Subject: small robot vacuum cleaner for hard floors

Hello,

We sell household goods to people in small flats, and many of them ask for a robot vacuum cleaner that costs no more than a good broom set. We would like you to design a mini one for us. We expect to sell 200,000 a year at about 20 euros in the shop, so it should leave the factory for no more than 6 euros.

It works on tiles, laminate and vinyl, and should take up dust, hair, fine sand and small crumbs. It should clean a strip at least 160 mm wide and reach right up to a skirting board. A pace of 0.2 m/s is fine. It needn't map the room or talk to a phone, but when it runs into a wall or a chair leg it has to find its own way out.

It has to get under sofas and kitchen units, so please keep it under 70 mm high and its housing under 200 mm across. It should weigh less than 400 g, so that a child can carry it and it doesn't mark furniture.

One charge should last 50 minutes. Customers will charge it overnight from the USB-C phone charger that they already own; we won't put a charger in the box.

It should hold 30 g of dirt. The user should see when it is full, and empty and clean it without tools. One large button starts and stops it. Hair will get caught sooner or later, and that mustn't break anything.

We will start with pink and add other colours later.

Kind regards

# The design

## What six euros and 400 grams allow

The price rules first. It leaves room for two small brushed motors, one lithium cell and a simple board, but not for wheel encoders or wall sensors. Most other parts have to come out of a mould or off a heading machine nearly finished.

The load cases are small. A 360 g robot weighs 3.5 N. Rolling resistance of about 0.2 N on wheels of 9 mm radius needs 1.8 mN·m. The hard case is a blocked robot that must turn itself away.

## Finding a way out with one motor

The usual answer is two driven wheels, each with its motor and gearbox, and a moving bumper with switches. That adds a motor, a gear train and sensors, so the price rules it out.

I put both drive wheels on one axle in a turret that swivels freely. A vertical shaft runs down through the turret's hollow spindle, and a crown gear turns the axle at 1:1. While the way is free, the wheels roll. When the robot is blocked, the same torque swings the turret until the wheels find a free direction.

The motor gives 0.75 mN·m at 9,000 rpm. Three stages of 12 to 42 teeth reduce that by 42.9, to 210 rpm, which on 18 mm tyres is 0.2 m/s. At 60% efficiency 19 mN·m reach the shaft; the brushes take 4 and leave 15. To swivel, one tyre must scrub across the 22 mm track: 0.8 N × 22 mm × a friction of 0.65 to 0.8 makes 11 to 14 mN·m. At worst that leaves 7%, on guessed friction and efficiency, so it isn't yet shown to be enough.

## Stacking it under 70 mm

The turret stands 56 mm ahead of centre, and two free wheels run 43 mm behind the centre, 109 mm apart. Above the turret come the belt pulleys, the gearbox up to 48.5 mm, a 10 mm push switch on the gearbox cover, and the button. This stack sets the height of 63 mm.

The dust cup takes the middle. A drawer through the side wall would need seals that rub as it slides. A cup that lifts straight up parts from both air openings at once, and its own weight seats it. The fan stands behind it.

The cell lies under the cup. Drive and fan draw 0.43 and 0.55 A, so a 900 mAh cell of size 14500 lasts 0.9 / 0.98 = 0.92 h. An 18650 cell is 4 mm thicker, would lift the cup by as much, and would add some 25 g.

## Sweeping past the housing

Two side brushes sit 107 mm apart and reach 40.5 mm, so they sweep 188 mm. They pass the housing by almost 9 mm diagonally ahead, and by 3.7 mm straight to the side. The 26 mm between them is covered by the suction slot, which is 50 mm wide. With three tufts at 210 rpm, a stroke falls every 19 mm of travel.

They must turn opposite ways. An idler gear equal to the last wheel reverses one side, and both gears come from one mould. Round rubber belts carry the motion on. Gears would save the belts, but a brush jammed by hair would then load the teeth; a belt slips.

## Air that carries sand

A 35 mm impeller at 15,000 rpm has a tip speed of 27 m/s. I expect about 400 Pa with the slot shut and 1.1 L/s through the felt filter, both still to be tested. Over the slot's 235 mm² that is 4.7 m/s, and sand of 0.5 mm falls at 3.8 m/s. A 65 mm slot would drop the air to 3.6 m/s and leave the sand behind.

The riser narrows toward the cup, so the air keeps its speed. Inside, a rubber flap on the inlet hood stops dirt from falling back. Three foam gaskets seal riser, outlet and fan. The outlet's seat leans by 13 degrees, so that the cup comes down on its foam instead of scraping along it.

## A cup that is seen through and opened daily

Cup and lid are clear polycarbonate. Polystyrene is cheaper, but the lid's catch is a tongue 16.5 mm long to its eye and 1.8 mm thick at its root that bends 1 mm at each opening: 1.5 × 1.8 × 1 / 16.5² is 1.0% strain, which would soon craze it. Hood and filter frame slide down grooves and snap in, so they come out for washing by hand.

## Parts straight from the tool

At 200,000 a year moulds pay for themselves, and plastic coloured in the mass needs no paint. Housings are ABS with walls of mostly 1.5 mm. Gears, pulleys and brush spindles are acetal, which runs well in greased plain bores; rear wheels and brush hubs are polypropylene. Where two mould halves shut on each other, as in the chassis windows under the arms that keep the rear wheels' pins, the edges lean by 3 degrees. That saves slides.

Shafts are cold-headed steel with shoulders, and the pressed hubs are driven over knurls to a stop. This is cheaper than turning and sets the places of these hubs without a gauge. Flap, filter and gaskets are die cut. Motors, cell, belts, switch, bristles, connectors, gear pins, wheel pins and screws are bought. Sixteen of the eighteen screws are one size.

## Board and leads

The board lies at the left wall with the USB-C socket in a notch there. It charges at 0.3 A, so a full charge takes a little over three hours. It stops the motors when a jam draws more than 1.4 A for 2 s. The leads of the motors and the switch run in clips, and no lead crosses a joint. The switch has a smaller plug than the motors, so the two can't be swapped.

## Building and mending it

Rear wheels, turret, spindles and belts go into the chassis first, then the drive motor with its gearbox, the fan and the board. Side wall, button and deck follow, held by six screws from below. The cell goes in through its own door, then the brushes are screwed on and the cup is dropped in. For a new belt, the deck, button and side wall come off and the gearbox lifts over the motor's pinion.

## Check against the brief

- Height under 70 mm: met, 63 mm.
- Housing under 200 mm: met, 180.6 mm at the foot of the wall.
- Mass under 400 g: to be tested on the scales; estimates run from 335 to 360 g. Whether the bare ABS wall marks furniture at 0.2 m/s has to be tried too.
- Strip of 160 mm: met, 188 mm.
- Up to the skirting board: met when running along it, with 3.7 mm to spare; missed head-on, where the brushes end 26 mm short of the housing's front. Bristles that much longer would foul the turret: will the buyer accept this?
- Speed of 0.2 m/s: met at rated motor speed; it falls as the cell runs down.
- 50 minutes: met only by a new cell, with 55 at the rated currents. Once it has lost about a tenth of its capacity, it falls short. A fresh cell goes in through its door, which one screw holds, but unless the buyer agrees to that, the robot needs a larger cell.
- USB-C, overnight: met, a little over three hours.
- 30 g of dirt: to be tested. Between hood and filter lie about 43 × 100 × 25 mm, or 110 cm³, which filled to the top would hold 30 g of whatever packs denser than 0.28 g/cm³. But the inlet flap hangs down to 6 mm above the cup's floor, and dirt piled higher can keep it from opening. Sand, levelled out, stays below that; crumbs have to be tried. Fluff fills the cup long before that weight: does the buyer count it? Then the cup must grow.
- Dust, hair, sand, small crumbs: to be tested on tiles, laminate and vinyl. Rice and coarse grit stay on the floor.
- Finding its way out: to be tested. 15 mN·m against up to 14 is the thinnest margin here, and 30 g in the cup uses up nearly all of it. The drop sensors' weight may take the rest, so both must be aboard for the test. If the turret sticks, the drive motor must be stronger.
- Hair: belts slip and the board cuts out; to be tested.
- Seen when full, emptied without tools: met.
- Cleaned without tools: met for cup, hood and filter; missed for the brushes and the drive wheels, which come out only with a screwdriver. Brush hubs and turret cover must snap on instead; their hold against wound-up hair has to be tested.
- One large button: met, 35 mm across.
- Colours: met, by changing the plastic.
- Six euros: not costed; parts, moulds and assembly have to be priced before release. The single drive motor, the lack of wall sensors, the shared gear mould and the headed shafts serve it; the drop sensors that it still needs count against it.

Two more weak spots stay open. Nothing centres the turret, so the robot wanders in curves; if trials show that it misses parts of a room, the turret needs a centring spring. Only its weight holds the cup, so it can drop out if the robot is turned over; it must snap into its well.

A third is dangerous: the robot has no drop sensor and will fall down stairs, perhaps onto someone. Drop sensors must brake the drive at an edge, whichever way the robot runs. Their number and places have to be worked out and the stop tested, since straight ahead only 34 mm lie between the housing's front and the drive axle; they add to the cost.

Neither the drop sensors nor the snap-on parts, the cup's snap among them, are in the model below yet. The sensors hold up its release because someone could be hurt, the snap-on parts because they change the moulds.

design.py (build123d, millimetres) builds the pieces and their assembly, and ends with product, the parts list, where each made piece names the folder of its shop programs. Its other words: bodies: what moves as one, the first standing still; joins: how the copies of a body hold; joints: a tree, each at 0 in the pose drawn; after: joints that move first; stops: copies that meet at the end of a range; couples: gears, screws, belts and cables; followers: pushed along until they touch; rolls: how it runs on the floor; springs: their two ends; cables: drawn only; order: each copy with the way it comes from, and how far; show: about six seconds of the product at work; comes_out: pulls right out; along: threaded on before the wire is fixed; in_place: wound, tied or threaded where it sits; limbs: a latch, tab or flap that bends as part of its piece; yearly: how many are made in a year; spec: the ratings, loads, sizes and flows of such a product; drives: what moves each axis; tools: tool points with their payload. Part 1 of 3:

FILE: design.py
"""Mini robot vacuum cleaner: a bump-and-go turret, two belt-driven side brushes, a fan and a clear lift-out dust cup. The button end is the front (+y)."""
import math

from build123d import *


CUT, KEEP = Mode.SUBTRACT, Mode.INTERSECT
SIDES = (-1, 1)
WALL, DRAFT, LEAD_IN = 1.5, 0.8, 0.45
CORNER_R, ROOT_R = WALL / 2, 0.4  # inside corners between walls, and at the roots of ribs and bosses
SHUT_OFF = 3  # lean of the edges where one half of a mould shuts on the other
SNAP_ROOM = 0.2  # play past the barb of a square catch
GATE_SINK, GATE_POCKET, GATE_NOTCH_D = 0.6, 5, 2  # depth of the pockets that take the vestiges of gates; width of the large ones and the small

# Body
HEIGHT, BODY_R, WALL_LEAN = 63, 90, 0.3
SKIRT_Z, RIM_Z, RIM_R, GROOVE_Z = 15, 56, 85, 53.5
REBATE_R, REBATE_Z, LEDGE_R, CHASSIS_R = 89.25, 16.5, 79, 88.75
WALL_RIBS = 8  # they stand on the chassis' rim
DECK_R, DECK_EDGE_Z, CROWN_Z = 82.5, 56.4, 58.4
NOTCH_Y, NOTCH_W, NOTCH_X = 2.2, 9, 84.4
PAN_Z, PAN_R = 7, 77  # floor pan
FLOOR_Z = PAN_Z + WALL
TOWERS = [(s * x, y) for x, y in ((57, 48), (74, 6), (41.5, -62)) for s in SIDES]  # six housing screws
TOWER_Z = 44
SCREW_L, FAN_SCREW_L = 9.5, 19
PILOT, SCREW_HOLE, BOSS_D, POST_D = 1.75, 2.5, 5, 5.6  # for 2.2 tapping screws
VENT_X, VENT_Y, VENT_PITCH, VENTS, VENT_SIZE = 24, -43, 4.5, 6, (15, 2.2)  # exhaust slots
CLIPS = [((-32, 34), 0), ((-32, 4), 0), ((-22, -55), 90)]  # wire clips: place and angle
SWITCH_CLIP_X = -13

# Button
BUTTON_Y, BUTTON_D = 45, 34.8
COLLAR_Z, COLLAR_D, COLLAR_FOOT_D, SLEEVE_Z = 61, 38, 41.6, 54.5
SWITCH_W, SWITCH_H, SWITCH_TOP, SWITCH_MAKES, SWITCH_TRAVEL = 5.8, 6, 10, 1, 2  # push switch with overtravel
BUTTON_TRAVEL = 1.8  # the stem rests on the switch, so that a press on the rim works it too; the button's own stop comes before the switch's end
GUIDE_D, GUIDE_TOP, KEY_W = 11.4, 59, 1
SPRING_D, SPRING_WIRE, SPRING_COILS, SPRING_FREE, SPRING_Z = 16.4, 0.8, 4, 14.5, 50.3
SPRING_TOP = 61.1

# Dust cup and its well
CUP_Y, CUP_Z, CUP_TOP, CUP_WALL, WELL_GAP = -12.5, 26.5, 56.5, 1.4, 0.3
CUP_MOUTH, CUP_FOOT = (118, 62), (101, 60.8)
CUP_FLOOR = CUP_Z + WALL
WELL_FOOT_R = 1.3  # it leaves the riser's gasket a flat seat
LID_L, LID_W, LID_Z, LID_SHOULDER, LID_TOP = 124, 68, 54.7, 58, 61
OPENING, OPENING_Y, SHELF_Z, DISH_Z = (126.2, 70.2), -13, 54.4, 55.8
DISH, DISH_Y, DISH_TOP, DISH_BLEND = (143.6, 81), -14.3, 59, 6
RIM_CHAMFER, LIP_INSET = 0.6, 0.4  # inside the cup's rim; the lid's lip stands back on the hinge side
HINGE_Y, HINGE_Z, KNUCKLE, LUG, KNUCKLE_R, HINGE_PIN, LID_OPENS = -46, 53.8, (17.2, 24.3), (14, 27.5), 2, (1.5, 13.5), 110
HINGE_PRESS_D, HINGE_RUN_D, HINGE_GAP, LUG_Z, LUG_RAMP = 1.49, 1.65, 0.2, 48.3, (2.1, 3.7)
CATCH_W, CATCH_T, CATCH_TIP_Z = (24, 14), (1.8, 1.45), 35  # the lid's tongue at its root and at its tip
CATCH_Z, CATCH_EYE, CATCH_BITE, CATCH_BENDS = 38.2, (7, 2.8), 1, 5  # it lets go at about 4 N
POCKET_W = (29, 16.5)  # the tongue's pocket in the deck, at its mouth and at its floor
HANDLE_W, HANDLE_BAR, HANDLE_TIP, HANDLE_BACK, HANDLE_R, HANDLE_Z = 70, 8.5, -2.5, -30.4, 13, 56.5
PIVOT_Y, PIVOT_Z, PIVOT_D, PIVOT_X, PIVOT_ROOF_X = -5.7, 58.7, 2.4, 39.4, 38.1
PIVOT_BEARING = (PIVOT_Y - PIVOT_D / 2 - 0.1, PIVOT_Y + PIVOT_D / 2 + 0.1)
TROUGH_GAP, TROUGH_TIP = 2, -1.5
HANDLE_WALL, HANDLE_OPENS = 3, 140  # it swings past upright until it lies on the trough's edge
SCOOP_R, SCOOP_DEPTH = 9.5, 4.5
HOOD_Y, FILTER_Y, PARTITION_TOP, PARTITION_GAP = 7.5, -36, 54.7, 0.04
PARTITIONS = [(HOOD_Y, 1), (FILTER_Y, -1)]  # each one's place, and the way to the wall that it roofs
GUIDE_GAP, GUIDE_LEAN, GUIDE_LAP, SILL_H = 0.05, 0.25, 1.9, 1.3  # each partition slides down between two ribs and the cup's wall
DETENT_W, DETENT_BITE, DETENT_Z = 1.4, 0.5, 50.9  # and snaps into a window of that wall
EAVE_W, EAVE_Y, TAB_W, TAB_Y = 58, 5.5, 7, 2.5
MOUTH, MOUTH_Z, FLAP, FLAP_Z = (52, 11), 41.5, (57, 18, 0.3), 43
FILTER, FILTER_Z, PANE, PANE_PITCH, FILTER_TAB = (66, 23, 1), 41, (19.6, 19.4), 21.2, (14, 7)
TAB_Z, TAB_T = PARTITION_TOP - 2, 1.3
SPOUT_W, SPOUT_H, SPOUT_LAND, SEAL_BAND = 21, 6.4, 0.8, 3  # outlet to the fan
SEAL_LEAN, SEAL_BITE = 13, 0.2  # the spout's narrow land comes down on a leaning seat, and only just presses its foam
ROOF_Z = 53.4  # underside of the partitions' roofs
SLOT_Y, SLOT, INLET, LIP_Z, FRONT_LIP_Z = 12.6, (50, 4.8), (46, 4.4), 2, 3  # suction slot and riser
FOAM, FOAM_SQUEEZED = 2, 1.4

# Motors, size 130
MOTOR_D, MOTOR_FLATS, MOTOR_L, MOTOR_NOSE, MOTOR_TAIL, MOTOR_SHAFT = 20, 15, 25, (6, 1.6), (10, 2), 9.5
MOTOR_Z, FAN_Z, TERMINAL_X, TERMINAL_Y, TERMINAL_DROP = 34.5, 32.5, 3, 10, 22
PLATE_Z = MOTOR_Z + WALL
DRIVE_RPM, FAN_RPM = 9000, 15000

# Gearbox: three stages of 12 to 42 teeth, 42.9 to 1
MODULE, PINION, WHEEL, SHIFT, THINNING = 0.5, 12, 42, 0.3, 0.05
STAGE, CENTRES, IDLER_CENTRES, ZIGZAG = WHEEL / PINION, MODULE * (PINION + WHEEL) / 2, 20.7, 30
FACE, PINION_FACE, HUB_D = 2.5, 3.7, 4.4
SHAFT_D, PRESS_D, RUN_D = 2, 1.98, 2.12  # knurls stand at 2.1; all plain bores are greased
SHAFT_FLATS, FLATS_Z, STUB_D = 1.4, 41.5, 4
SHOULDER_D, SHOULDER_RUN_D, POINT = 3, 3.15, 0.25  # hubs are pressed up to the shoulders of the shafts
PINION_HOLE = 7.7  # the gearbox lifts off over the motor's pinion
TURRET = (0, 56)
IDLER = (IDLER_CENTRES, TURRET[1])
SECOND = (-CENTRES * math.cos(math.radians(ZIGZAG)), TURRET[1] + CENTRES * math.sin(math.radians(ZIGZAG)))
FIRST = (2 * SECOND[0], TURRET[1])
DRIVE_MOTOR = (FIRST[0] - CENTRES, TURRET[1])
PINION_Z, FIRST_Z, SECOND_Z, OUTPUT_Z, GEARBOX_TOP = 36.5, 37, 40.2, 43.5, 48.5
GEARBOX_CORE, GEARBOX_ROOM = [IDLER, SECOND, (-30.5, TURRET[1]), (0, 48.5)], 11.9
GEARBOX_POSTS = [(-34.5, 72.5), (26, 71.8), (11, 32.6)]
GEAR_PIN = 14

# Turret: 210 rpm on 18 mm wheels is 0.2 m/s
TURRET_D, TURRET_Z, TURRET_TOP, SPINDLE_D, SPINDLE_TOP, TURRET_WALL = 37, 2, 20.5, 6, 28.25, 1.3
TYRE_D, TYRE_W, RIM_D, TYRE_X = 18, 4, 14, 9
AXLE_Z, AXLE_L, AXLE_RUN_D, BEARING_X, TURRET_SCREW_Y = TYRE_D / 2, 32, 2.25, 13.7, 11.5
WHEEL_FLANGE = 0.6
AXLE_ROOM = 0.5  # the cover's floor stands off gear and wheel flanges by more than the axle's play
CROWN_MODULE, CROWN_TEETH, CROWN_FACE, CROWN_HUB_Z, AXLE_GEAR_X, AXLE_GEAR_FACE = 0.7, 14, 1.9, 11.5, 4.2, 3.2
CROWN_TOP = TURRET_TOP - WALL - 0.1

# Side brushes: 210 rpm, a stroke for each 19 mm of travel
BRUSH_X, BRUSH_Y, BRUSH_REACH, BRUSH_HUB_D, BRUSH_Z, BRUSH_SEAT_Z, RECESS_Z = 53.5, 24, 40.5, 26, 1.7, 5.2, 10.5
TUFTS, TUFT_D, TUFT_ROOT, TUFT_SLOPE, BRISTLES_T, ARM_R, BRUSH_ANGLE = 3, 2.2, (10, 7.5), 35, 1.1, 15, 5
JOURNAL_D, JOURNAL_TOP_D, BRUSH_FLATS = 6, 6.5, 4.6
BELT_Z, BELT_D, PULLEY_Z, PULLEY_D = 31, 1.2, 28.5, 14
BOWL_Z, KEEPER, KEEPER_GAP = BELT_Z - 0.7, (7, 0.9), 0.5  # a post of the deck stands over the floor of each spindle's pulley

# Rear wheels
REAR_X, REAR_Y, REAR_D, REAR_W, REAR_WEB, REAR_PIN = 54.5, -43, 25, 7, 1.6, 20
SNAP_X, SNAP_Y, SNAP_TOP, SNAP_T = (7.25, 10), 1.05, 26, 1.35  # spring arms that keep the pins, from a wheel's centre
BRACKET_X, BRACKET_W, PIN_SEAT_R, PIN_END = (6.25, 11.2), 3.35, 1.08, REAR_PIN / 2 + 0.25
REAR_Z = REAR_D / 2
BARB_Y, BARB_Z = -0.5, REAR_Z - SHAFT_D / 2 - SNAP_ROOM  # each barb passes under the pin's middle, so that a pull can't cam it aside
ARCH_Z, ARCH_BOW = 15, 400  # axis of an arch's hood, and the radius of its sides

# Fan with a twin scroll
FAN, IMPELLER_D, BLADES, IMPELLER_Z, IMPELLER_H, EYE_D = (0, -66.5), 35, 7, 34.6, 6.4, 18
SCROLL_R, SCROLL_OFFSET, SCROLL_ARC, SCROLL_WALL, SCROLL_TOP, FAN_EAR_X = 21.6, (2.4, -1.9), 135, 1.3, 41.7, 28
FAN_TOP = SCROLL_TOP + 1.2
PLENUM_W, PLENUM_Z, PLENUM_BACK = 22, FAN_TOP + FOAM_SQUEEZED, -76.6

# Cell, size 14500, and its bay
CELL_D, CELL_L, BAY_Y, BAY_X, DOOR_X, DOOR_SCREW_X, TONGUE_W = 14.5, 52, -15, (-21.5, 31.5), -49, 35, 8
HATCH_W, BULGE_X, BULGE_Z = 21, (-42.5, -28.5), 5.8  # the door also uncovers the cell's plug, and bulges under its leads
BAY = (BAY_Y - CELL_D / 2 - 0.4, BAY_Y + CELL_D / 2 + 0.4)

# Board: its x runs inward from the wall, its origin lies under the centre of the body
PORT_ANGLE, PORT_W, PORT_TOP = 10.2, 9.7, 18.6  # the sides of the port's notch lean in from this width
USB_W, USB_H, USB_L, USB_MOUTH = 8.94, 3.26, 6.8, -89.9  # USB Type-C receptacle
BOARD_Z, BOARD_T, BOARD_W, BOARD_TONGUE = 18.4, 1.6, 26, 12
BOARD_X = (-89, -87, -38)
BOARD_HOLES = [(-77.5, -9), (-42, 9)]
PH = {"pitch": 2, "end": 1.95, "width": 4.5, "height": 6, "mated": 8}  # JST PH, for the cell and the motors
ZH = {"pitch": 1.5, "end": 1.5, "width": 3.5, "height": 4.5, "mated": 5.6}  # JST ZH, for the switch, so that its lead and a motor's can't be swapped
SOCKETS = {"drive": ((-62, 8), PH), "fan": ((-69, -8.5), PH), "switch": ((-72, 8), ZH)}  # two poles, upright
CELL_SOCKET = (-41.5, -7.8)  # JST PH, three poles, under the board with its mouth toward the door
CELL_LEADS = [("CELLP", "red"), ("CELLN", "black"), ("NTC", "white")]  # net and colour of poles 1 to 3
LAMP, LAMP_HOLE = (-80.5, 7.5), 3.2  # the charge lamp shines through the pan on the floor beside the port
BOARD_PLACE = Location((0, 0, BOARD_Z), (0, 0, PORT_ANGLE))


# Features that many pieces share

def rounds(places, z0, z1, d0, d1=None, mode=Mode.ADD):
    """A boss, pin or hole at each place, d0 across at z0 and d1 at z1."""
    with Locations(*[(x, y, z0) for x, y in places]):
        if d1 is None:
            Cylinder(d0 / 2, z1 - z0, align=(Align.CENTER, Align.CENTER, Align.MIN), mode=mode)
        else:
            Cone(d0 / 2, d1 / 2, z1 - z0, align=(Align.CENTER, Align.CENTER, Align.MIN), mode=mode)


def pilots(places, mouth, floor):
    """Drafted holes for tapping screws, with a lead-in."""
    way = math.copysign(1, floor - mouth)
    with BuildPart(mode=Mode.PRIVATE) as pin:
        turned([(0, mouth), (PILOT / 2 + 0.3, mouth), (PILOT / 2, mouth + 0.4 * way), (PILOT / 2 - abs(floor - mouth) / 75, floor), (0, floor)])
    with Locations(*places):
        add(pin.part, mode=CUT)


def cross_rounds(x0, x1, y, z, d, mode=Mode.ADD):
    """A pin or hole along x on both sides, from x0 to x1."""
    with Locations(*[(s * (x0 + x1) / 2, y, z) for s in SIDES]):
        Cylinder(d / 2, x1 - x0, rotation=(0, 90, 0), mode=mode)


def block(xs, ys, z0, z1, taper=0, both=False, place=Location(), mode=Mode.ADD):
    """A rib, pad or pocket of full size at z0 that tapers toward z1; both: also on the other side."""
    with BuildSketch(place * Plane.XY.offset(z0)) as plan:
        with Locations(*[(s * sum(xs) / 2, sum(ys) / 2) for s in (SIDES if both else (1,))]):
            Rectangle(xs[1] - xs[0], ys[1] - ys[0])
    extrude([face if z1 > z0 else -face for face in plan.sketch.faces()], abs(z1 - z0), taper=taper, mode=mode)


def turned(points, mode=Mode.ADD):
    """A body of revolution about z through (radius, z) points."""
    with BuildSketch(Plane.XZ) as section:
        Polygon(*points, align=None)
    revolve(section.sketch, Axis.Z, mode=mode)


def across(points, x0, x1, both=False, mode=Mode.ADD):
    """A prism through (y, z) points from x0 to x1; both: also on the other side."""
    for start in (x0, -x1) if both else (x0,):
        with BuildSketch(Plane.YZ.offset(start)) as section:
            Polygon(*points, align=None)
        extrude(section.sketch, x1 - x0, dir=(1, 0, 0), mode=mode)


def tapered(widths, z0, z1, y0, y1, places=(0,), mode=Mode.ADD):
    """A prism from y0 to y1 about each x of places, with one width at z0 and another at z1."""
    with BuildSketch(Plane.XZ.offset(-y0)) as section:
        with Locations(*[(x, 0) for x in places]):
            Polygon((-widths[0] / 2, z0), (widths[0] / 2, z0), (widths[1] / 2, z1), (-widths[1] / 2, z1), align=None)
    extrude(section.sketch, y1 - y0, dir=(0, 1, 0), mode=mode)


def bores(places, mouth, end, d, lead_in=LEAD_IN):
    """Holes with a lead-in at their mouth."""
    neck = mouth + math.copysign(lead_in, end - mouth)
    with BuildPart(mode=Mode.PRIVATE) as pin:
        turned([(0, mouth), (d / 2 + lead_in, mouth), (d / 2, neck), (d / 2, end), (0, end)])
    with Locations(*places):
        add(pin.part, mode=CUT)


def blend(builder, radius=CORNER_R):
    """Rounds the corners in which the last feature meets the piece."""
    fillet(builder.edges(Select.NEW), radius)


def level(edges, z):
    """Those of the edges that lie flat at a height."""
    return edges.filter_by(lambda edge: all(abs(edge.position_at(t).Z - z) < 0.01 for t in (0, 0.3, 1)))


def blend_end(builder, z, radius=CORNER_R):
    """Rounds the edges that the last feature has at a height: its root, its top, or the floor of its hollow."""
    fillet(level(builder.edges(Select.LAST), z), radius)


def oval(size, y, z, grow=0):
    with BuildSketch(Plane.XY.offset(z)) as plan:
        with Locations((0, y)):
            SlotOverall(size[0] + 2 * grow, size[1] + 2 * grow)
    return plan.sketch


def cup_size(z):
    """Length and width of the cup's outside at a height."""
    return [foot + (mouth - foot) * (z - CUP_Z) / (CUP_TOP - CUP_Z) for foot, mouth in zip(CUP_FOOT, CUP_MOUTH)]


def tub(grow, z0, z1, mode=Mode.ADD):
    """The cup's tapered shape, grown all round."""
    loft([oval(cup_size(z), CUP_Y, z, grow) for z in (z0, z1)], ruled=True, mode=mode)


def cup_half_width(y, z, grow):
    length, width = cup_size(z)
    return (length - width) / 2 + math.sqrt((width / 2 + grow) ** 2 - (y - CUP_Y) ** 2)


def polar(radius, degrees):
    return radius * math.cos(math.radians(degrees)), radius * math.sin(math.radians(degrees))


def involute(angle):
    return math.tan(angle) - angle


def half_tooth(module, teeth, shift, radius):
    """Half the angle that a 20 degree involute tooth fills at a radius."""
    pressure, pitch = math.radians(20), module * teeth / 2
    at_pitch = (module * (math.pi / 2 + 2 * shift * math.tan(pressure)) - THINNING) / (2 * pitch)
    return at_pitch + involute(pressure) - involute(math.acos(min(1, pitch * math.cos(pressure) / radius)))


def gear_outline(module, teeth, shift, z):
    """A spur gear with a tooth on +x."""
    pitch = module * teeth / 2
    root, tip = pitch + module * (shift - 1.25), pitch + module * (shift + 1)
    start = max(root, pitch * math.cos(math.radians(20)))
    edges = []
    for k in range(teeth):
        def point(radius, side, tooth=k):
            return polar(radius, 360 * tooth / teeth + side * math.degrees(half_tooth(module, teeth, shift, radius)))
        for side in SIDES:
            edges.append(Edge.make_three_point_arc(*(point(r, side) for r in (start, (start + tip) / 2, tip))))
            if start > root:
                edges.append(Edge.make_line(point(root, side), point(start, side)))
        edges += [Edge.make_line(point(tip, -1), point(tip, 1)), Edge.make_line(point(root, 1), point(root, -1, k + 1))]
    with BuildSketch(Plane.XY.offset(z)) as outline:
        make_face(edges)
    return outline.sketch


def meshed(angle, teeth, other_teeth, direction):
    """The angle of the gear that meshes with one at this angle, and lies in this direction from it."""
    return direction + 180 + ((direction - angle) * teeth + 180) / other_teeth


def motor_outline(z, grow=0):
    with BuildSketch(Plane.XY.offset(z)) as plan:
        Circle(MOTOR_D / 2 + grow)
        Rectangle(2 * MOTOR_D, MOTOR_FLATS + 2 * grow, mode=KEEP)
    return plan.sketch


def on_board(x, y, z=0):
    return tuple((BOARD_PLACE * Location((x, y, z))).position)


def cell_pole(k):
    """Where the k-th pole of the cell's socket lies on the board."""
    return CELL_SOCKET[0], CELL_SOCKET[1] + PH["pitch"] * (1 - k)


def seat_point(down, out=0):
    """The (y, z) of a point on the outlet's seat, so far down its slope and out from it."""
    lean = math.radians(SEAL_LEAN)
    return OPENING_BACK + down * math.sin(lean) + out * math.cos(lean), DISH_Z - down * math.cos(lean) + out * math.sin(lean)


ORIGIN = [(0, 0)]
BRUSHES = [(s * BRUSH_X, BRUSH_Y) for s in SIDES]
FAN_EARS = [(s * FAN_EAR_X, 0) for s in SIDES]
FAN_POSTS = [(x, FAN[1]) for x, _ in FAN_EARS]
BOARD_POSTS = [on_board(x, y)[:2] for x, y in BOARD_HOLES]
TURRET_SCREWS = [(0, s * TURRET_SCREW_Y) for s in SIDES]
CUP_FRONT, CUP_BACK = CUP_Y + CUP_MOUTH[1] / 2, CUP_Y - CUP_MOUTH[1] / 2
OPENING_BACK, LID_FRONT = OPENING_Y - OPENING[1] / 2, CUP_Y + LID_W / 2
OPENING_FRONT, STEM_Z = OPENING_Y + OPENING[1] / 2, GEARBOX_TOP + SWITCH_TOP
SEAT = Plane((0, *seat_point(SEAL_BAND + SPOUT_H / 2)), x_dir=(1, 0, 0), z_dir=(0, *polar(1, SEAL_LEAN)))
SEAT_X, SEAT_FOOT = SPOUT_W / 2 + SEAL_BAND + 0.05, seat_point(SPOUT_H + 2 * SEAL_BAND)
WINDOW_TOP, WINDOW_FOOT = seat_point(SEAL_BAND), seat_point(SEAL_BAND + SPOUT_H)
SPOUT_TOP, SPOUT_Z = (seat_point(SEAL_BAND + down, FOAM - SEAL_BITE)[1] for down in (0, SPOUT_H))
CATCH_FACE = LID_FRONT - sum(CATCH_T) / 2  # the inside of the tongue at its eye
SILL_T, SILL_Z = 1.1, FAN_TOP + 0.1
WELL_Z = CUP_Z - WALL
RISER_TOP = WELL_Z - FOAM_SQUEEZED
DOME_Z = TURRET_TOP + 1.3
IDLER_Z = DOME_Z + WALL
BAY_TOP = FLOOR_Z + CELL_D + 0.25
REAR_WHEELS = [(s * REAR_X, REAR_Y) for s in SIDES]
SHUT_SLOPE = math.tan(math.radians(SHUT_OFF))
SNAP_ROOT_Y = SNAP_Y + (SNAP_TOP - BARB_Z) * SHUT_SLOPE
LAMP_WINDOW = ([on_board(*LAMP)[:2]], PAN_Z, SKIRT_Z, LAMP_HOLE + 2 * (SKIRT_Z - PAN_Z) * SHUT_SLOPE, LAMP_HOLE)
KEYWAY = ((NOTCH_X + 0.3, CHASSIS_R + 0.3), (NOTCH_Y - NOTCH_W / 2 - 1.4, NOTCH_Y + NOTCH_W / 2 + 1.4), REBATE_Z, PAN_Z)
PORT_GAP = ((-CHASSIS_R - 0.3, -CHASSIS_R + 1.9), (-PORT_W / 2, PORT_W / 2), REBATE_Z, PAN_Z)
LEAD_GAP = ((DOOR_X - 4, BAY_X[0] + 2.5), (BAY_Y - TONGUE_W / 2 - 0.5, BAY_Y + TONGUE_W / 2 + 0.5), FLOOR_Z, BAY_TOP + WALL)
CELL_PLUG = BOARD_PLACE * Location(Plane((*CELL_SOCKET, 0), x_dir=(0, -1, 0), z_dir=(0, 0, -1)))

# Shafts: diameter, length and shoulder
MAIN_SHAFT = (SHAFT_D, GEARBOX_TOP - CROWN_HUB_Z, (CROWN_TOP - CROWN_HUB_Z, PULLEY_Z - CROWN_HUB_Z))
IDLER_SHAFT = (SHAFT_D, GEARBOX_TOP - IDLER_Z, (0, PULLEY_Z - IDLER_Z))
DRIVE_AXLE = (SHAFT_D, AXLE_L, (AXLE_L / 2 - AXLE_GEAR_X, AXLE_L / 2 + TYRE_X - WHEEL_FLANGE))
FLATS_L = GEARBOX_TOP - FLATS_Z


# Housing

def make_side_wall():
    foot, top = BODY_R + WALL_LEAN, BODY_R - WALL_LEAN
    notch = (NOTCH_Y - NOTCH_W / 2, NOTCH_Y + NOTCH_W / 2)
    with BuildPart() as wall:
        turned([(foot + 1, SKIRT_Z), (foot + 1, RIM_Z), (RIM_R, RIM_Z), (RIM_R, GROOVE_Z), (DECK_R - 1.7, GROOVE_Z), (DECK_R - 1.9, GROOVE_Z + 1), (LEDGE_R, GROOVE_Z + 1),
                (LEDGE_R, GROOVE_Z - WALL), (RIM_R + 1.4, GROOVE_Z - WALL), (RIM_R + 1.5, RIM_Z - WALL), (top - 1.8, RIM_Z - WALL), (foot - 1.8, REBATE_Z), (REBATE_R, REBATE_Z), (REBATE_R, SKIRT_Z)])
        # The two notches are closed channels, which also key the wall to the chassis
        block((NOTCH_X - 1.6, foot + 2), (notch[0] - 1.6, notch[1] + 1.6), GROOVE_Z, SKIRT_Z, 0.6, both=True)
        block((RIM_R + 0.4, foot + 2), (notch[0] - 1.6, notch[1] + 1.6), GROOVE_Z, RIM_Z - 1, both=True)
        for k in range(WALL_RIBS):
            block((CHASSIS_R - 2, REBATE_R - 0.1), (-0.35, 0.35), REBATE_Z, RIM_Z - 1, -0.5, place=Location((0, 0, 0), (0, 0, 360 * (k + 0.5) / WALL_RIBS)))
        rounds(ORIGIN, SKIRT_Z, RIM_Z, 2 * foot, 2 * top, KEEP)
        fillet(wall.edges().filter_by(GeomType.CIRCLE).group_by(Axis.Z)[-1], 0.5)
        block((NOTCH_X, foot + 5), notch, RIM_Z + 1, SKIRT_Z - 1, 0.6, both=True, mode=CUT)
        # Charging port, and room behind it for the board's tongue
        port = Location((0, 0, 0), (0, 0, PORT_ANGLE))
        block((-foot - 2, -DECK_R), (-PORT_W / 2, PORT_W / 2), SKIRT_Z, PORT_TOP, SHUT_OFF, place=port, mode=CUT)
        block((BOARD_X[0] - 0.1, -DECK_R), (-BOARD_TONGUE / 2 - 0.3, BOARD_TONGUE / 2 + 0.3), REBATE_Z, BOARD_Z + BOARD_T + 0.3, 0.6, place=port, mode=CUT)
    return wall.part


def crown(edge_r, edge_z, apex_z, top):
    """The section of all that lies between a spherical cap and the height top."""
    with BuildSketch(Plane.XZ) as section:
        with BuildLine():
            TangentArc((0, apex_z), (edge_r, edge_z), tangent=(1, 0))
            Polyline((edge_r, edge_z), (edge_r, top), (0, top), (0, apex_z))
        make_face()
    return section.sketch


def plenum_outline(z, grow):
    front = OPENING_BACK + 0.5
    with BuildSketch(Plane.XY.offset(z)) as plan:
        with Locations((0, front)):
            Rectangle(PLENUM_W + 2 * grow, front - PLENUM_BACK + grow, align=(Align.CENTER, Align.MAX))
        fillet(plan.vertices().group_by(Axis.Y)[0], PLENUM_W / 2 - 1 + grow)
    return plan.sketch


def spindle_keeper():
    """A post of crossed ribs."""
    with BuildPart() as post:
        for angle in (0, 90):
            block((-KEEPER[0] / 2, KEEPER[0] / 2), (-KEEPER[1] / 2, KEEPER[1] / 2), BOWL_Z + KEEPER_GAP, DISH_TOP, -0.52, place=Location((0, 0, 0), (0, 0, angle)))
        blend(post, ROOT_R)
    return post.part


def make_deck():
    button, high = [(0, BUTTON_Y)], DISH_TOP + 1
    hinge_pocket, hinge_z, pocket_z, sill = LUG[1] + 1.3, LUG_Z - 0.3, CATCH_TIP_Z - 0.6, WINDOW_FOOT[0] - SILL_T
    with BuildPart() as deck:
        rounds(ORIGIN, GROOVE_Z, high, 2 * DECK_R)
        revolve(crown(DECK_R - WALL, DECK_EDGE_Z - WALL, CROWN_Z - WALL, GROOVE_Z), Axis.Z, mode=CUT)
        blend_end(deck, DECK_EDGE_Z - WALL)
        # Underside: plenum of the fan, well, the outlet's seat, pockets for hinge and catch, bosses, keepers of the brush spindles
        extrude(plenum_outline(PLENUM_Z, WALL - 0.1), DISH_TOP - PLENUM_Z, taper=-DRAFT)
        blend(deck, ROOT_R)
        extrude(plenum_outline(PLENUM_Z, 0), DECK_EDGE_Z - WALL + 0.1 - PLENUM_Z, taper=DRAFT, mode=CUT)
        blend_end(deck, DECK_EDGE_Z - WALL + 0.1)
        with BuildPart() as well:
            tub(WELL_GAP + WALL, WELL_Z, SHELF_Z)
            blend_end(well, WELL_Z, WELL_FOOT_R)
            loft([oval(OPENING, OPENING_Y, SHELF_Z - WALL, WALL), oval(OPENING, OPENING_Y, DISH_Z - 1.2, WALL), oval(DISH, DISH_Y, DISH_TOP - 1.2, WALL)], ruled=True)
            blend(well)
        across([(OPENING_BACK - 1.4, SHELF_Z), (OPENING_BACK + 0.2, SILL_Z), (CUP_BACK + 1, SILL_Z), (CUP_BACK + 1, SHELF_Z)], -SEAT_X - WALL, SEAT_X + WALL)
        block((SEAT_X, hinge_pocket + WALL), (OPENING_BACK - 1.6, CUP_BACK + 2), SHELF_Z, hinge_z - WALL, DRAFT, both=True)
        with BuildPart(mode=Mode.PRIVATE) as pocket:
            block((-POCKET_W[0], POCKET_W[0]), (CUP_FRONT - 2, OPENING_FRONT + 1.4), DISH_Z - 0.1, pocket_z - WALL, DRAFT)
            tapered((POCKET_W[0] + 4, POCKET_W[1] + 2.2), DISH_Z - 0.1, pocket_z - WALL, CUP_FRONT - 3, OPENING_FRONT + 2, mode=KEEP)
        add(pocket.part)
        rounds(TOWERS, TOWER_Z, DISH_TOP, BOSS_D, BOSS_D + 0.45)
        blend(deck, ROOT_R)
        rounds(button, SLEEVE_Z, DISH_TOP, BUTTON_D + 3.6)
        with Locations(*BRUSHES):
            add(spindle_keeper())
        # Top: crown, collar of the button, dish round the cup
        revolve(crown(DECK_R + 1, DECK_EDGE_Z, CROWN_Z, high + 1), Axis.Z, mode=CUT)
        fillet(deck.faces().filter_by(GeomType.SPHERE).sort_by(Axis.Z)[-1].outer_wire().edges().filter_by(lambda e: e.length > DECK_R), 0.7)
        loft([oval(OPENING, OPENING_Y, DISH_Z), oval(DISH, DISH_Y, DISH_TOP)], ruled=True, mode=CUT)
        fillet(deck.edges(Select.NEW).filter_by(lambda e: e.bounding_box().min.Z > DISH_Z + 0.5), DISH_BLEND)
        rounds(button, CROWN_Z - 1.4, COLLAR_Z, COLLAR_FOOT_D, COLLAR_D)
        rounds(button, SLEEVE_Z, COLLAR_Z, BUTTON_D + 0.5, BUTTON_D + 0.7, CUT)
        rounds(button, SLEEVE_Z, SLEEVE_Z + 0.6, BUTTON_D + 1.5, BUTTON_D + 0.3, CUT)
        fillet(deck.edges().group_by(Axis.Z)[-1], 0.4)
        extrude(oval(OPENING, OPENING_Y, SHELF_Z), DISH_Z - SHELF_Z, mode=CUT)
        tub(WELL_GAP, CUP_Z, SHELF_Z, CUT)
        blend_end(deck, CUP_Z)
        # A dimple takes the vestige of the cup's gate
        rounds([(0, CUP_Y)], CUP_Z - GATE_SINK, CUP_Z, GATE_POCKET - 1, GATE_POCKET + 1, CUT)
        # Two ribs locate the cup opposite its seal
        with BuildPart():
            block((17, 20), (CUP_FRONT - 1, CUP_FRONT + 0.8), CUP_Z, SHELF_Z - 3, both=True)
            tub(0.05, WELL_Z, SHELF_Z, CUT)
        # The pockets are wider than the play that the tapered well leaves a cup on its way in, and a chamfer leads its foot past them
        block((SEAT_X, hinge_pocket), (OPENING_BACK, CUP_BACK + 4), DISH_Z, hinge_z, both=True, mode=CUT)
        across([(CUP_BACK - 1.5, hinge_z), (CUP_BACK + 1.5, hinge_z), (CUP_BACK + 1.5, hinge_z - 3.6)], SEAT_X, hinge_pocket, both=True, mode=CUT)
        with BuildPart(mode=Mode.PRIVATE) as pocket:
            block((-POCKET_W[0], POCKET_W[0]), (CUP_FRONT - 4, OPENING_FRONT), SHELF_Z, pocket_z, 0.6)
            tapered(POCKET_W, SHELF_Z, pocket_z, CUP_FRONT - 5, OPENING_FRONT + 1, mode=KEEP)
        add(pocket.part, mode=CUT)
        # Air ways: inlet in the well's floor; the leaning seat that backs the whole outlet gasket, and its window
        extrude(oval(INLET, SLOT_Y, WELL_Z), WALL, mode=CUT)
        across([seat_point(0), WINDOW_TOP, (OPENING_BACK - 0.5, WINDOW_TOP[1]), (OPENING_BACK - 0.5, DISH_Z)], -SEAT_X, SEAT_X)
        across([seat_point(0), SEAT_FOOT, (CUP_BACK + 4, SEAT_FOOT[1]), (CUP_BACK + 4, DISH_Z)], -SEAT_X, SEAT_X, mode=CUT)
        across([(CUP_BACK, WINDOW_FOOT[1]), (sill, WINDOW_FOOT[1]), (sill + 0.2, SILL_Z), (OPENING_BACK - 2, SILL_Z), (OPENING_BACK - 2, SHELF_Z - WALL), (CUP_BACK, SHELF_Z - WALL)],
               -SPOUT_W / 2, SPOUT_W / 2, mode=CUT)
        pilots(TOWERS, TOWER_Z, GROOVE_Z)
    return deck.part


def wheel_arch(grow):
    """The room of a rear wheel, grown by a wall: a drafted foot under a round hood, whose sides bow in for draft."""
    reach, half = REAR_D / 2 + 1.1 + grow, REAR_W / 2 + 0.9 + grow
    with BuildPart() as arch:
        with BuildSketch(Plane.XY.offset(ARCH_Z)) as plan:
            Rectangle(4 * half, 2 * reach)
            for s in SIDES:
                with Locations((s * (ARCH_BOW - half), 0)):
                    Circle(ARCH_BOW, mode=KEEP)
            fillet(plan.vertices().filter_by(lambda corner: abs(corner.Y) > half), CORNER_R + grow)
        extrude(amount=PAN_Z - ARCH_Z, taper=-DRAFT)
        revolve(split(plan.sketch, Plane.XZ, Keep.BOTTOM, Mode.PRIVATE).faces(), Axis((0, 0, ARCH_Z), (1, 0, 0)), 180)
    return arch.part


def bracket_section(top):
    """The (y, z) corners of the land that leads from the pan up to a bracket."""
    return [(y + s * (SNAP_TOP - z) * SHUT_SLOPE, z) for s, y in zip(SIDES, (SNAP_ROOT_Y, SNAP_ROOT_Y + BRACKET_W)) for z in (PAN_Z, top)[::-s]]


def pin_seat(top=None):
    """The section of a rear pin's seat, flared and open below, on the wheel's middle plane; top cuts it short."""
    crown_z = REAR_Z + SHAFT_D / 2 - PIN_SEAT_R
    with BuildSketch(Plane.YZ) as seat:
        Polygon(*[(s * (PIN_SEAT_R + (crown_z - z) * SHUT_SLOPE), z) for s in SIDES for z in (PAN_Z, top or crown_z)[::s]], align=None)
        if not top:
            with Locations((0, crown_z)):
                Circle(PIN_SEAT_R)
    return seat.sketch


def keeper_room():
    """All that is open from below round a rear pin: its seats, and the windows under the barbs and brackets."""
    def reach(x, top):
        return 2 * (x + (top - PAN_Z) * SHUT_SLOPE), 2 * x

    with BuildPart() as room:
        across(bracket_section(SNAP_TOP), -2 * BRACKET_X[1], 2 * BRACKET_X[1])
        tapered(reach(BRACKET_X[1], SNAP_TOP), PAN_Z, SNAP_TOP, -REAR_D, REAR_D, mode=KEEP)
        tapered((2 * BRACKET_X[0] - 0.4, 2 * BRACKET_X[0]), PAN_Z, SNAP_TOP, -REAR_D, REAR_D, mode=CUT)
        for seat, x, top in ((pin_seat(BARB_Z), PIN_END, BARB_Z), (pin_seat(), REAR_W / 2 + 1 + WALL, REAR_Z + SHAFT_D / 2)):
            with BuildPart():
                extrude(seat, REAR_PIN, both=True)
                tapered(reach(x, top), PAN_Z, top, -REAR_D, REAR_D, mode=KEEP)
    return room.part


def pin_keepers():
    """Beside each wall of an arch, a barbed arm that hangs from its bracket under the wheel's pin."""
    tip = BARB_Z - 3.6
    with BuildPart() as keepers:
        across([(SNAP_ROOT_Y, SNAP_TOP), (SNAP_Y, BARB_Z), (BARB_Y, BARB_Z), (BARB_Y, BARB_Z - 0.6), (SNAP_Y + 0.2, tip), (SNAP_Y + SNAP_T - 0.25, tip), (SNAP_ROOT_Y + SNAP_T, SNAP_TOP)],
               *SNAP_X, both=True)
        tapered((2 * SNAP_X[1] - 0.8, 2 * SNAP_X[1]), PAN_Z, SNAP_TOP, -REAR_D, REAR_D, mode=KEEP)
        tapered((2 * SNAP_X[0] + 0.4, 2 * SNAP_X[0]), PAN_Z, SNAP_TOP, -REAR_D, REAR_D, mode=CUT)
    return keepers.part


def motor_cradle():
    """The blank of a cradle, with its gap for the terminals."""
    with BuildPart() as cradle:
        with BuildSketch(Plane.XY.offset(PAN_Z)) as plan:
            add(motor_outline(0, 1.7))
            fillet(plan.vertices().filter_by(lambda corner: abs(corner.Y) > MOTOR_FLATS / 2), CORNER_R + WALL)
        extrude(amount=12, taper=DRAFT)
        block((-TERMINAL_X - 2.3, TERMINAL_X + 2.3), (-MOTOR_D, MOTOR_D), PAN_Z + 12, FLOOR_Z + 1.2, DRAFT, mode=CUT)
    return cradle.part


def cell_bay(grow):
    """The room of the cell, grown by a wall."""
    with BuildPart() as bay:
        block((BAY_X[0] - grow, BAY_X[1] + grow), (BAY[0] - grow, BAY[1] + grow), FLOOR_Z + grow, BAY_TOP + grow, DRAFT)
        fillet(bay.edges().group_by(Axis.Z)[1], WALL + grow)
        fillet(level(bay.edges(), BAY_TOP + grow), CORNER_R + grow)
    return bay.part


def make_chassis():
    rim, hatch = CHASSIS_R, (BAY_Y - HATCH_W / 2, BAY_Y + HATCH_W / 2)
    units = [(DRIVE_MOTOR, GEARBOX_POSTS, MOTOR_Z), (FAN, FAN_POSTS, FAN_Z)]
    port = Location((0, 0, 0), (0, 0, PORT_ANGLE))
    with BuildPart() as chassis:
        turned([(0, PAN_Z - 1), (rim + 1, PAN_Z - 1), (rim + 1, SKIRT_Z - 1), (rim, SKIRT_Z), (rim, REBATE_Z), (rim - 2.4, REBATE_Z), (rim - 2.5, SKIRT_Z + 0.1), (PAN_R - 0.5, FLOOR_Z), (0, FLOOR_Z)])
        blend_end(chassis, FLOOR_Z, WALL)
        # Turret dome and brush domes with their bearings, and the idler's foot bearing
        rounds([TURRET], PAN_Z, DOME_Z + WALL, TURRET_D + 5, TURRET_D + 4.4)
        blend(chassis)
        fillet(level(chassis.edges(), DOME_Z + WALL), CORNER_R + WALL)
        rounds([TURRET], DOME_Z, SPINDLE_TOP, SPINDLE_D + 3.4, SPINDLE_D + 3.1)
        blend(chassis)
        rounds([IDLER], PAN_Z, SPINDLE_TOP, SHOULDER_D + 3.7, SHOULDER_D + 3.2)
        blend(chassis, ROOT_R)
        rounds(BRUSHES, PAN_Z, RECESS_Z + WALL, BRUSH_HUB_D + 12.4, BRUSH_HUB_D + 6.4)
        blend(chassis)
        rounds(BRUSHES, RECESS_Z, PULLEY_Z, JOURNAL_D + 3.9, JOURNAL_D + 3.3)
        blend(chassis)
        # Towers, posts and cradles
        rounds(TOWERS, PAN_Z, TOWER_Z + WALL, BOSS_D + 4.1, BOSS_D + 3)
        blend(chassis)
        rounds(BOARD_POSTS, PAN_Z, BOARD_Z, BOSS_D + 0.3, BOSS_D)
        blend(chassis, ROOT_R)
        for motor, posts, top in units:
            rounds(posts, PAN_Z, top, POST_D + 0.8, POST_D)
            blend(chassis)
            with Locations(motor):
                add(motor_cradle())
            blend(chassis, ROOT_R)
        for place, angle in CLIPS:
            block((0.85, 2.2), (-2, 2), PAN_Z, FLOOR_Z + 4.5, DRAFT, both=True, place=Location((*place, 0), (0, 0, angle)))
            blend(chassis, ROOT_R)
        # Wheel arches with the end stops of their pins and the brackets of their keepers, riser, cell bay
        with Locations(*REAR_WHEELS):
            add(wheel_arch(WALL))
        blend(chassis)
        with BuildPart(mode=Mode.PRIVATE) as brackets:
            across(bracket_section(SNAP_TOP + WALL), -BRACKET_X[0], BRACKET_X[0])
            block((-BRACKET_X[1], BRACKET_X[1]), (SNAP_ROOT_Y, SNAP_ROOT_Y + BRACKET_W), SNAP_TOP, SNAP_TOP + WALL, SHUT_OFF)
            block((PIN_END - 0.1, PIN_END + WALL), (-2.5, 1.5), PAN_Z, REAR_Z + 2, DRAFT, both=True)
        with Locations(*REAR_WHEELS):
            add(brackets.part)
        loft([oval(SLOT, SLOT_Y, PAN_Z, WALL), oval(INLET, SLOT_Y, RISER_TOP, WALL)], ruled=True)
        blend(chassis)
        block((DOOR_X - WALL, DOOR_SCREW_X + 6.8), (hatch[0] - 2.8, hatch[1] + 2.8), FLOOR_Z, FLOOR_Z + WALL)
        add(cell_bay(WALL))
        blend_end(chassis, FLOOR_Z + WALL)
        rounds([(DOOR_SCREW_X, BAY_Y)], FLOOR_Z, FLOOR_Z + SCREW_L + 0.7, BOSS_D + 0.2, BOSS_D)
        # Underside: the pan's cone, blisters under the motors, suction lip
        turned([(0, PAN_Z), (PAN_R, PAN_Z), (rim, SKIRT_Z), (rim + 2, SKIRT_Z), (rim + 2, 0), (0, 0)], CUT)
        extrude(motor_outline(PAN_Z, 1.7).moved(Location(FAN)), FAN_Z - MOTOR_L - WALL - PAN_Z, taper=15)
        for motor, _, top in units:
            rounds([motor], top - MOTOR_L - MOTOR_TAIL[1] - WALL, PAN_Z, MOTOR_TAIL[0] + 2, MOTOR_TAIL[0] + 4)
        loft([oval(SLOT, SLOT_Y, LIP_Z, 1.2), oval(SLOT, SLOT_Y, PAN_Z, 1.4)], ruled=True)
        blend_end(chassis, PAN_Z)
        block((-SLOT[0], SLOT[0]), (SLOT_Y, SLOT_Y + SLOT[1]), LIP_Z, FRONT_LIP_Z, mode=CUT)
        # Hollows
        loft([oval(SLOT, SLOT_Y, LIP_Z), oval(INLET, SLOT_Y, RISER_TOP)], ruled=True, mode=CUT)
        rounds([TURRET], PAN_Z, DOME_Z, TURRET_D + 2, TURRET_D + 1.5, CUT)
        blend_end(chassis, DOME_Z)
        rounds([TURRET], TURRET_TOP + 0.5, DOME_Z, SPINDLE_D + 3.2)
        rounds([TURRET], TURRET_TOP + 0.5, SPINDLE_TOP, SPINDLE_D + 0.32, SPINDLE_D + 0.1, CUT)
        rounds([IDLER], PAN_Z, DOME_Z - 0.1, SHOULDER_D + 0.8, SHOULDER_D + 0.4, CUT)
        bores([IDLER], SPINDLE_TOP, IDLER_Z, SHOULDER_RUN_D)
        rounds(BRUSHES, PAN_Z, RECESS_Z, BRUSH_HUB_D + 8.8, BRUSH_HUB_D + 4.6, CUT)
        blend_end(chassis, RECESS_Z)
        rounds(BRUSHES, RECESS_Z, PULLEY_Z, JOURNAL_D + 0.2, JOURNAL_TOP_D + 0.2, CUT)
        rounds(TOWERS, PAN_Z, TOWER_Z - WALL, BOSS_D + 1.1, BOSS_D + 0.1, CUT)
        blend_end(chassis, TOWER_Z - WALL, ROOT_R)
        rounds(TOWERS, TOWER_Z - WALL, TOWER_Z, SCREW_HOLE, mode=CUT)
        rounds(TOWERS, TOWER_Z, TOWER_Z + WALL, BOSS_D + 0.15, BOSS_D + 0.7, CUT)
        pilots(BOARD_POSTS, BOARD_Z, FLOOR_Z + 1)
        for motor, posts, top in units:
            rounds(posts, PAN_Z, top - 10.7, 3.5, 3, CUT)
            blend_end(chassis, top - 10.7)
            pilots(posts, top, top - 9.2)
            rounds([motor], top - MOTOR_L - MOTOR_TAIL[1] - 0.1, top - MOTOR_L, MOTOR_TAIL[0] + 0.2, mode=CUT)
            with BuildPart(mode=Mode.PRIVATE) as nest:
                extrude(motor_outline(top - MOTOR_L, 0.05).moved(Location(motor)), 12, taper=-DRAFT)
                blend_end(nest, top - MOTOR_L, ROOT_R)
            add(nest.part, mode=CUT)
        # An anvil reaches the fan motor's shaft while the impeller is pressed on
        rounds([FAN], 0, FLOOR_Z, SCREW_HOLE, mode=CUT)
        # Rooms of the rear wheels, seats of their pins, and the arms that keep the pins in them
        with Locations(*REAR_WHEELS):
            add(wheel_arch(0), mode=CUT)
            add(keeper_room(), mode=CUT)
            add(pin_keepers())
        # Cell bay with the door's rebate, the opening at the plug, and the gap for tongue and leads
        add(cell_bay(0), mode=CUT)
        block((DOOR_X, DOOR_SCREW_X + 5.4), (hatch[0] - 1.3, hatch[1] + 1.3), PAN_Z, FLOOR_Z, mode=CUT)
        block((DOOR_X, BAY_X[0] - WALL), hatch, FLOOR_Z, FLOOR_Z + WALL + CORNER_R, mode=CUT)
        block(*LEAD_GAP, -SHUT_OFF, mode=CUT)
        pilots([(DOOR_SCREW_X, BAY_Y)], FLOOR_Z, FLOOR_Z + SCREW_L - 0.7)
        # Window of the charge lamp, exhaust slots, notches, port
        rounds(*LAMP_WINDOW, CUT)
        with BuildSketch(Plane.XY.offset(PAN_Z)):
            with Locations(*[(s * VENT_X, VENT_Y) for s in SIDES]), GridLocations(VENT_PITCH, 0, VENTS, 1):
                SlotOverall(*VENT_SIZE, rotation=90)
        extrude(amount=WALL, mode=CUT)
        block(*KEYWAY, -SHUT_OFF, both=True, mode=CUT)
        block(*PORT_GAP, -SHUT_OFF, place=port, mode=CUT)
        block((-rim - 1, -DECK_R), PORT_GAP[1], SKIRT_Z, REBATE_Z, place=port, mode=CUT)
    return chassis.part


def make_battery_door():
    half, bulge = HATCH_W / 2 + 1.1, TONGUE_W / 2 + 0.5
    with BuildPart() as door:
        block((DOOR_X + 0.2, DOOR_SCREW_X + 3), (-half, half), PAN_Z, FLOOR_Z)
        block((DOOR_X - 2, DOOR_X + 2.8), (-TONGUE_W / 2, TONGUE_W / 2), FLOOR_Z, FLOOR_Z + 1.3)
        fillet(door.edges().filter_by(Axis.Z), 1)
        for xs in ((DOOR_X + 3.5, BAY_X[0] - 4.6), (BAY_X[0] + 0.8, BAY_X[1] - 3.1)):
            for s in SIDES:
                block(xs, sorted((s * 6, s * 7.2)), FLOOR_Z, FLOOR_Z + 2.8, DRAFT)
                blend_end(door, FLOOR_Z, ROOT_R)
        block((BULGE_X[0] - 1.7, BULGE_X[1] + 1.7), (-bulge - 1.7, bulge + 1.7), PAN_Z, BULGE_Z - 1.3, 30)
        blend_end(door, PAN_Z)
        fillet(door.edges().group_by(Axis.Z)[0], 1)
        block((BULGE_X[0] - 1, BULGE_X[1] + 1), (-bulge - 1, bulge + 1), FLOOR_Z, BULGE_Z, 30, mode=CUT)
        blend_end(door, BULGE_Z, ROOT_R)
        rounds([(DOOR_SCREW_X, 0)], PAN_Z, FLOOR_Z, SCREW_HOLE, mode=CUT)
    return door.part


def make_button():
    radius, flange_z, tube_z = BUTTON_D / 2, SLEEVE_Z - 1.2, SPRING_Z + BUTTON_TRAVEL
    with BuildPart() as button:
        rounds(ORIGIN, flange_z, HEIGHT + 1, BUTTON_D + 0.15, BUTTON_D - 0.1)
        revolve(crown(radius + 1, HEIGHT - 0.6, HEIGHT, HEIGHT + 2), Axis.Z, mode=CUT)
        fillet(button.edges().filter_by(lambda e: e.is_closed).sort_by(Axis.Z)[-1], 0.6)
        rounds(ORIGIN, flange_z, SLEEVE_Z, BUTTON_D + 3.6)
        rounds(ORIGIN, flange_z, SPRING_TOP, BUTTON_D - 2.7, BUTTON_D - 2.9, CUT)
        blend_end(button, SPRING_TOP)
        # Guide tube inside the spring, whose end is the button's stop; its key; the stem that presses the switch
        rounds(ORIGIN, tube_z, SPRING_TOP, GUIDE_D + 2.4, GUIDE_D + 2.6)
        blend_end(button, SPRING_TOP, ROOT_R)
        rounds(ORIGIN, tube_z, SPRING_TOP, GUIDE_D + 0.35, GUIDE_D + 0.15, CUT)
        blend_end(button, SPRING_TOP, ROOT_R)
        rounds(ORIGIN, tube_z, tube_z + 0.4, GUIDE_D + 1.05, GUIDE_D + 0.25, CUT)
        block((GUIDE_D / 2 - 0.9, GUIDE_D / 2 + 0.6), (-KEY_W / 2, KEY_W / 2), flange_z, SPRING_TOP, -0.6)
        rounds(ORIGIN, STEM_Z, SPRING_TOP, 2, 2.1)
    return button.part


def make_button_spring():
    with BuildPart() as spring:
        rounds(ORIGIN, 0, SPRING_TOP - SPRING_Z, SPRING_D)
        rounds(ORIGIN, 0, SPRING_TOP - SPRING_Z, SPRING_D - 2 * SPRING_WIRE, mode=CUT)
    return spring.part


# Dust cup

def partition_outline(y):
    """A plate across the cup whose edges reach the end walls where these cross y. Its lower corners are cut for the cup's round ones, behind the sill."""
    foot, *side = [(cup_half_width(y, z, -CUP_WALL - PARTITION_GAP), z) for z in (CUP_FLOOR, CUP_FLOOR + CORNER_R, PARTITION_TOP)]
    corners = [(foot[0] - 1.3, CUP_FLOOR), *side]
    with BuildSketch(Plane.XZ) as face:
        Polygon(*corners, *[(-x, z) for x, z in corners[::-1]], align=None)
    return face.sketch


def guide_x(y, way):
    """Where the guide ribs of the partition at y begin; way points to the wall that it roofs."""
    return cup_half_width(y + way * WALL, CUP_FLOOR, -CUP_WALL) - GUIDE_LAP

def partition_guides(y, way):
    """Two ribs and a sill, which make a groove for a partition with the cup's curved wall; way points to that wall."""
    foot, top, inner = CUP_FLOOR - 0.5, PARTITION_TOP - 0.1, guide_x(y, way)
    section = [(GUIDE_GAP, foot), (1.8, foot), (1.55, top), (0.9, top), (GUIDE_GAP + GUIDE_LEAN, ROOF_Z)]
    with BuildPart() as ribs:
        across([(y - way * out, z) for out, z in section], -CUP_MOUTH[0] / 2, CUP_MOUTH[0] / 2)
        tub(-CUP_WALL / 2, CUP_Z, CUP_TOP, KEEP)
        block((-inner, inner), (y - 3, y + 3), CUP_FLOOR + SILL_H, CUP_TOP, -DRAFT, mode=CUT)
    return ribs.part


def ledge_point(y):
    """The (y, z) of a point, so far from the hinge, on the ledge that stops the open lid."""
    lean = math.radians(LID_OPENS)
    return HINGE_Y + y, HINGE_Z - (KNUCKLE_R + y * math.cos(lean)) / math.sin(lean)


def make_cup():
    lug_r, nib, nib_z = KNUCKLE_R - 0.1, CATCH_FACE + CATCH_BITE, CATCH_Z + SNAP_ROOM
    ledge = [ledge_point(y) for y in (-2.5, -1.2)]
    with BuildPart() as cup:
        tub(0, CUP_Z, CUP_TOP)
        blend_end(cup, CUP_Z, CORNER_R + CUP_WALL)
        # Spout
        with BuildSketch(SEAT.offset(FOAM - SEAL_BITE)):
            Rectangle(SPOUT_W + 2 * SPOUT_LAND + 0.4, SPOUT_H + 2 * SPOUT_LAND)
        with BuildSketch(Plane((0, CUP_BACK + 1, (SPOUT_Z + SPOUT_TOP) / 2), x_dir=(1, 0, 0), z_dir=(0, 1, 0))):
            Rectangle(SPOUT_W + 4, SPOUT_H + 4)
        loft(ruled=True)
        # Hinge blocks, whose ramps lead them past the outlet's seat
        with BuildPart(mode=Mode.PRIVATE) as lugs:
            with BuildSketch(Plane.YZ.offset(LUG[0])) as lug:
                with Locations((HINGE_Y - lug_r, LUG_Z)):
                    Rectangle(CUP_BACK + 2 - HINGE_Y + lug_r, HINGE_Z + lug_r - LUG_Z, align=(Align.MIN, Align.MIN))
                fillet(lug.vertices().group_by(Axis.Y)[-1].sort_by(Axis.X)[0], lug_r)
            extrude(amount=LUG[1] - LUG[0])
            tapered((2 * LUG_RAMP[0], 0.02), LUG_Z, LUG_Z + LUG_RAMP[1], OPENING_BACK, CUP_BACK + 3, LUG, CUT)
            mirror(about=Plane.YZ)
        add(lugs.part)
        # Each knuckle turns between two lugs, and comes to rest on the ledge that joins them
        with BuildSketch(Plane.YZ.offset(KNUCKLE[0] - HINGE_GAP)):
            Polygon(*ledge, (HINGE_Y + KNUCKLE_R + 0.3, ledge[1][1]), (HINGE_Y + KNUCKLE_R + 0.35, CUP_TOP), (ledge[0][0], CUP_TOP), align=None)
        mirror(extrude(amount=KNUCKLE[1] - KNUCKLE[0] + 2 * HINGE_GAP, mode=CUT), Plane.YZ, mode=CUT)
        # Two ramped nibs for the eye of the lid's catch
        across([(CUP_FRONT - 1, nib_z), (nib, nib_z), (nib, nib_z + 0.5), (CUP_FRONT - 1, CATCH_Z + 6)], CATCH_EYE[0] / 2 - 2, CATCH_EYE[0] / 2 - 0.5, both=True)
        tub(-CUP_WALL, CUP_FLOOR, CUP_TOP, CUT)
        add([partition_guides(y, way) for y, way in PARTITIONS])
        # The wall is blended into the floor and the ribs; the sills stay square for the partitions' edges
        roots = cup.edges(Select.NEW)
        ribs = roots.filter_by(lambda edge: edge.bounding_box().size.Z > (ROOF_Z - CUP_FLOOR) / 2)
        fillet(level(cup.edges(), CUP_FLOOR) - roots + ribs, CORNER_R)
        extrude(oval(CUP_MOUTH, CUP_Y, CUP_TOP, RIM_CHAMFER - CUP_WALL), -1.7, taper=35, mode=CUT)
        # A pocket under each partition takes the vestige of its gate
        for y, way in PARTITIONS:
            block((-GATE_POCKET / 2, GATE_POCKET / 2), sorted((y, y + way * WALL)), CUP_FLOOR, CUP_FLOOR - GATE_SINK, SHUT_OFF, mode=CUT)
        # The hood's detent has a window of its own; the filter's takes the spout
        block((-DETENT_W / 2 - 0.4, DETENT_W / 2 + 0.4), (CUP_FRONT - 2, CUP_FRONT + 1), DETENT_Z + 0.3, SPOUT_TOP, mode=CUT)
        extrude(oval(INLET, SLOT_Y, CUP_Z), WALL, mode=CUT)
        with BuildSketch(Plane.XZ.offset(-CUP_BACK - 3)):
            with Locations((0, (SPOUT_Z + SPOUT_TOP) / 2)):
                Rectangle(SPOUT_W + 0.2, SPOUT_TOP - SPOUT_Z - 0.1)
        extrude(amount=9, taper=-DRAFT, mode=CUT)
        cross_rounds(*LUG, HINGE_Y, HINGE_Z, HINGE_RUN_D, CUT)
    return cup.part


def handle_outline(z, grow, tip=HANDLE_TIP, only_from=None):
    """The U of the handle; only_from keeps just its two tips."""
    with BuildSketch(Plane.XY.offset(z)) as plan:
        with Locations((0, HANDLE_BACK - grow)):
            Rectangle(HANDLE_W + 2 * grow, tip + 2 * grow - HANDLE_BACK, align=(Align.CENTER, Align.MIN))
        fillet(plan.vertices().group_by(Axis.Y)[0], HANDLE_R + grow)
        with Locations((0, HANDLE_BACK + HANDLE_BAR + grow)):
            RectangleRounded(HANDLE_W - 2 * (HANDLE_BAR + grow), HANDLE_W, HANDLE_R - HANDLE_BAR - grow, align=(Align.CENTER, Align.MIN), mode=CUT)
        fillet(plan.vertices().group_by(Axis.Y)[-1], max(1.2 + grow, 0.5))
        if only_from:
            with Locations((0, only_from)):
                Rectangle(2 * HANDLE_W, HANDLE_W, align=(Align.CENTER, Align.MIN), mode=KEEP)
    return plan.sketch


def catch_tongue():
    """It grows from the lid's unbroken skirt, narrows toward its tip, and snaps over the cup's nibs with its eye."""
    inside, outside = LID_FRONT - CATCH_T[0], LID_FRONT - (CATCH_T[0] - CATCH_T[1]) / 2
    with BuildPart() as tongue:
        across([(inside, CUP_TOP), (inside, LID_Z), (CATCH_FACE, CATCH_TIP_Z + 1), (CATCH_FACE + 0.55, CATCH_TIP_Z), (outside - 0.25, CATCH_TIP_Z), (outside, CATCH_TIP_Z + 0.5),
                (LID_FRONT, LID_Z), (LID_FRONT, CUP_TOP)], -CATCH_W[0], CATCH_W[0])
        tapered(CATCH_W, CUP_TOP, CATCH_TIP_Z, CUP_FRONT, LID_FRONT + 1, mode=KEEP)
        with BuildSketch(Plane.XZ.offset(-CUP_FRONT)):
            with Locations((0, CATCH_Z)):
                RectangleRounded(*CATCH_EYE, 0.4, align=(Align.CENTER, Align.MIN))
        extrude(amount=-5, mode=CUT)
    return tongue.part


def pivot_divide(mode):
    """All that lies between the two leaning faces which part the pivots' notches from their roofs."""
    heights = (HANDLE_Z - 4, LID_TOP)
    tapered([2 * (PIVOT_ROOF_X + (z - PIVOT_Z - PIVOT_D / 2) * SHUT_SLOPE) for z in heights], *heights, PIVOT_Y - PIVOT_D, PIVOT_Y + PIVOT_D, mode=mode)


def pivot_pockets():
    with BuildPart() as pockets:
        block((HANDLE_W / 2, PIVOT_X + 0.6), PIVOT_BEARING, PIVOT_Z, HANDLE_Z - 3.5, -0.6, both=True)
        pivot_divide(CUT)
    return pockets.part
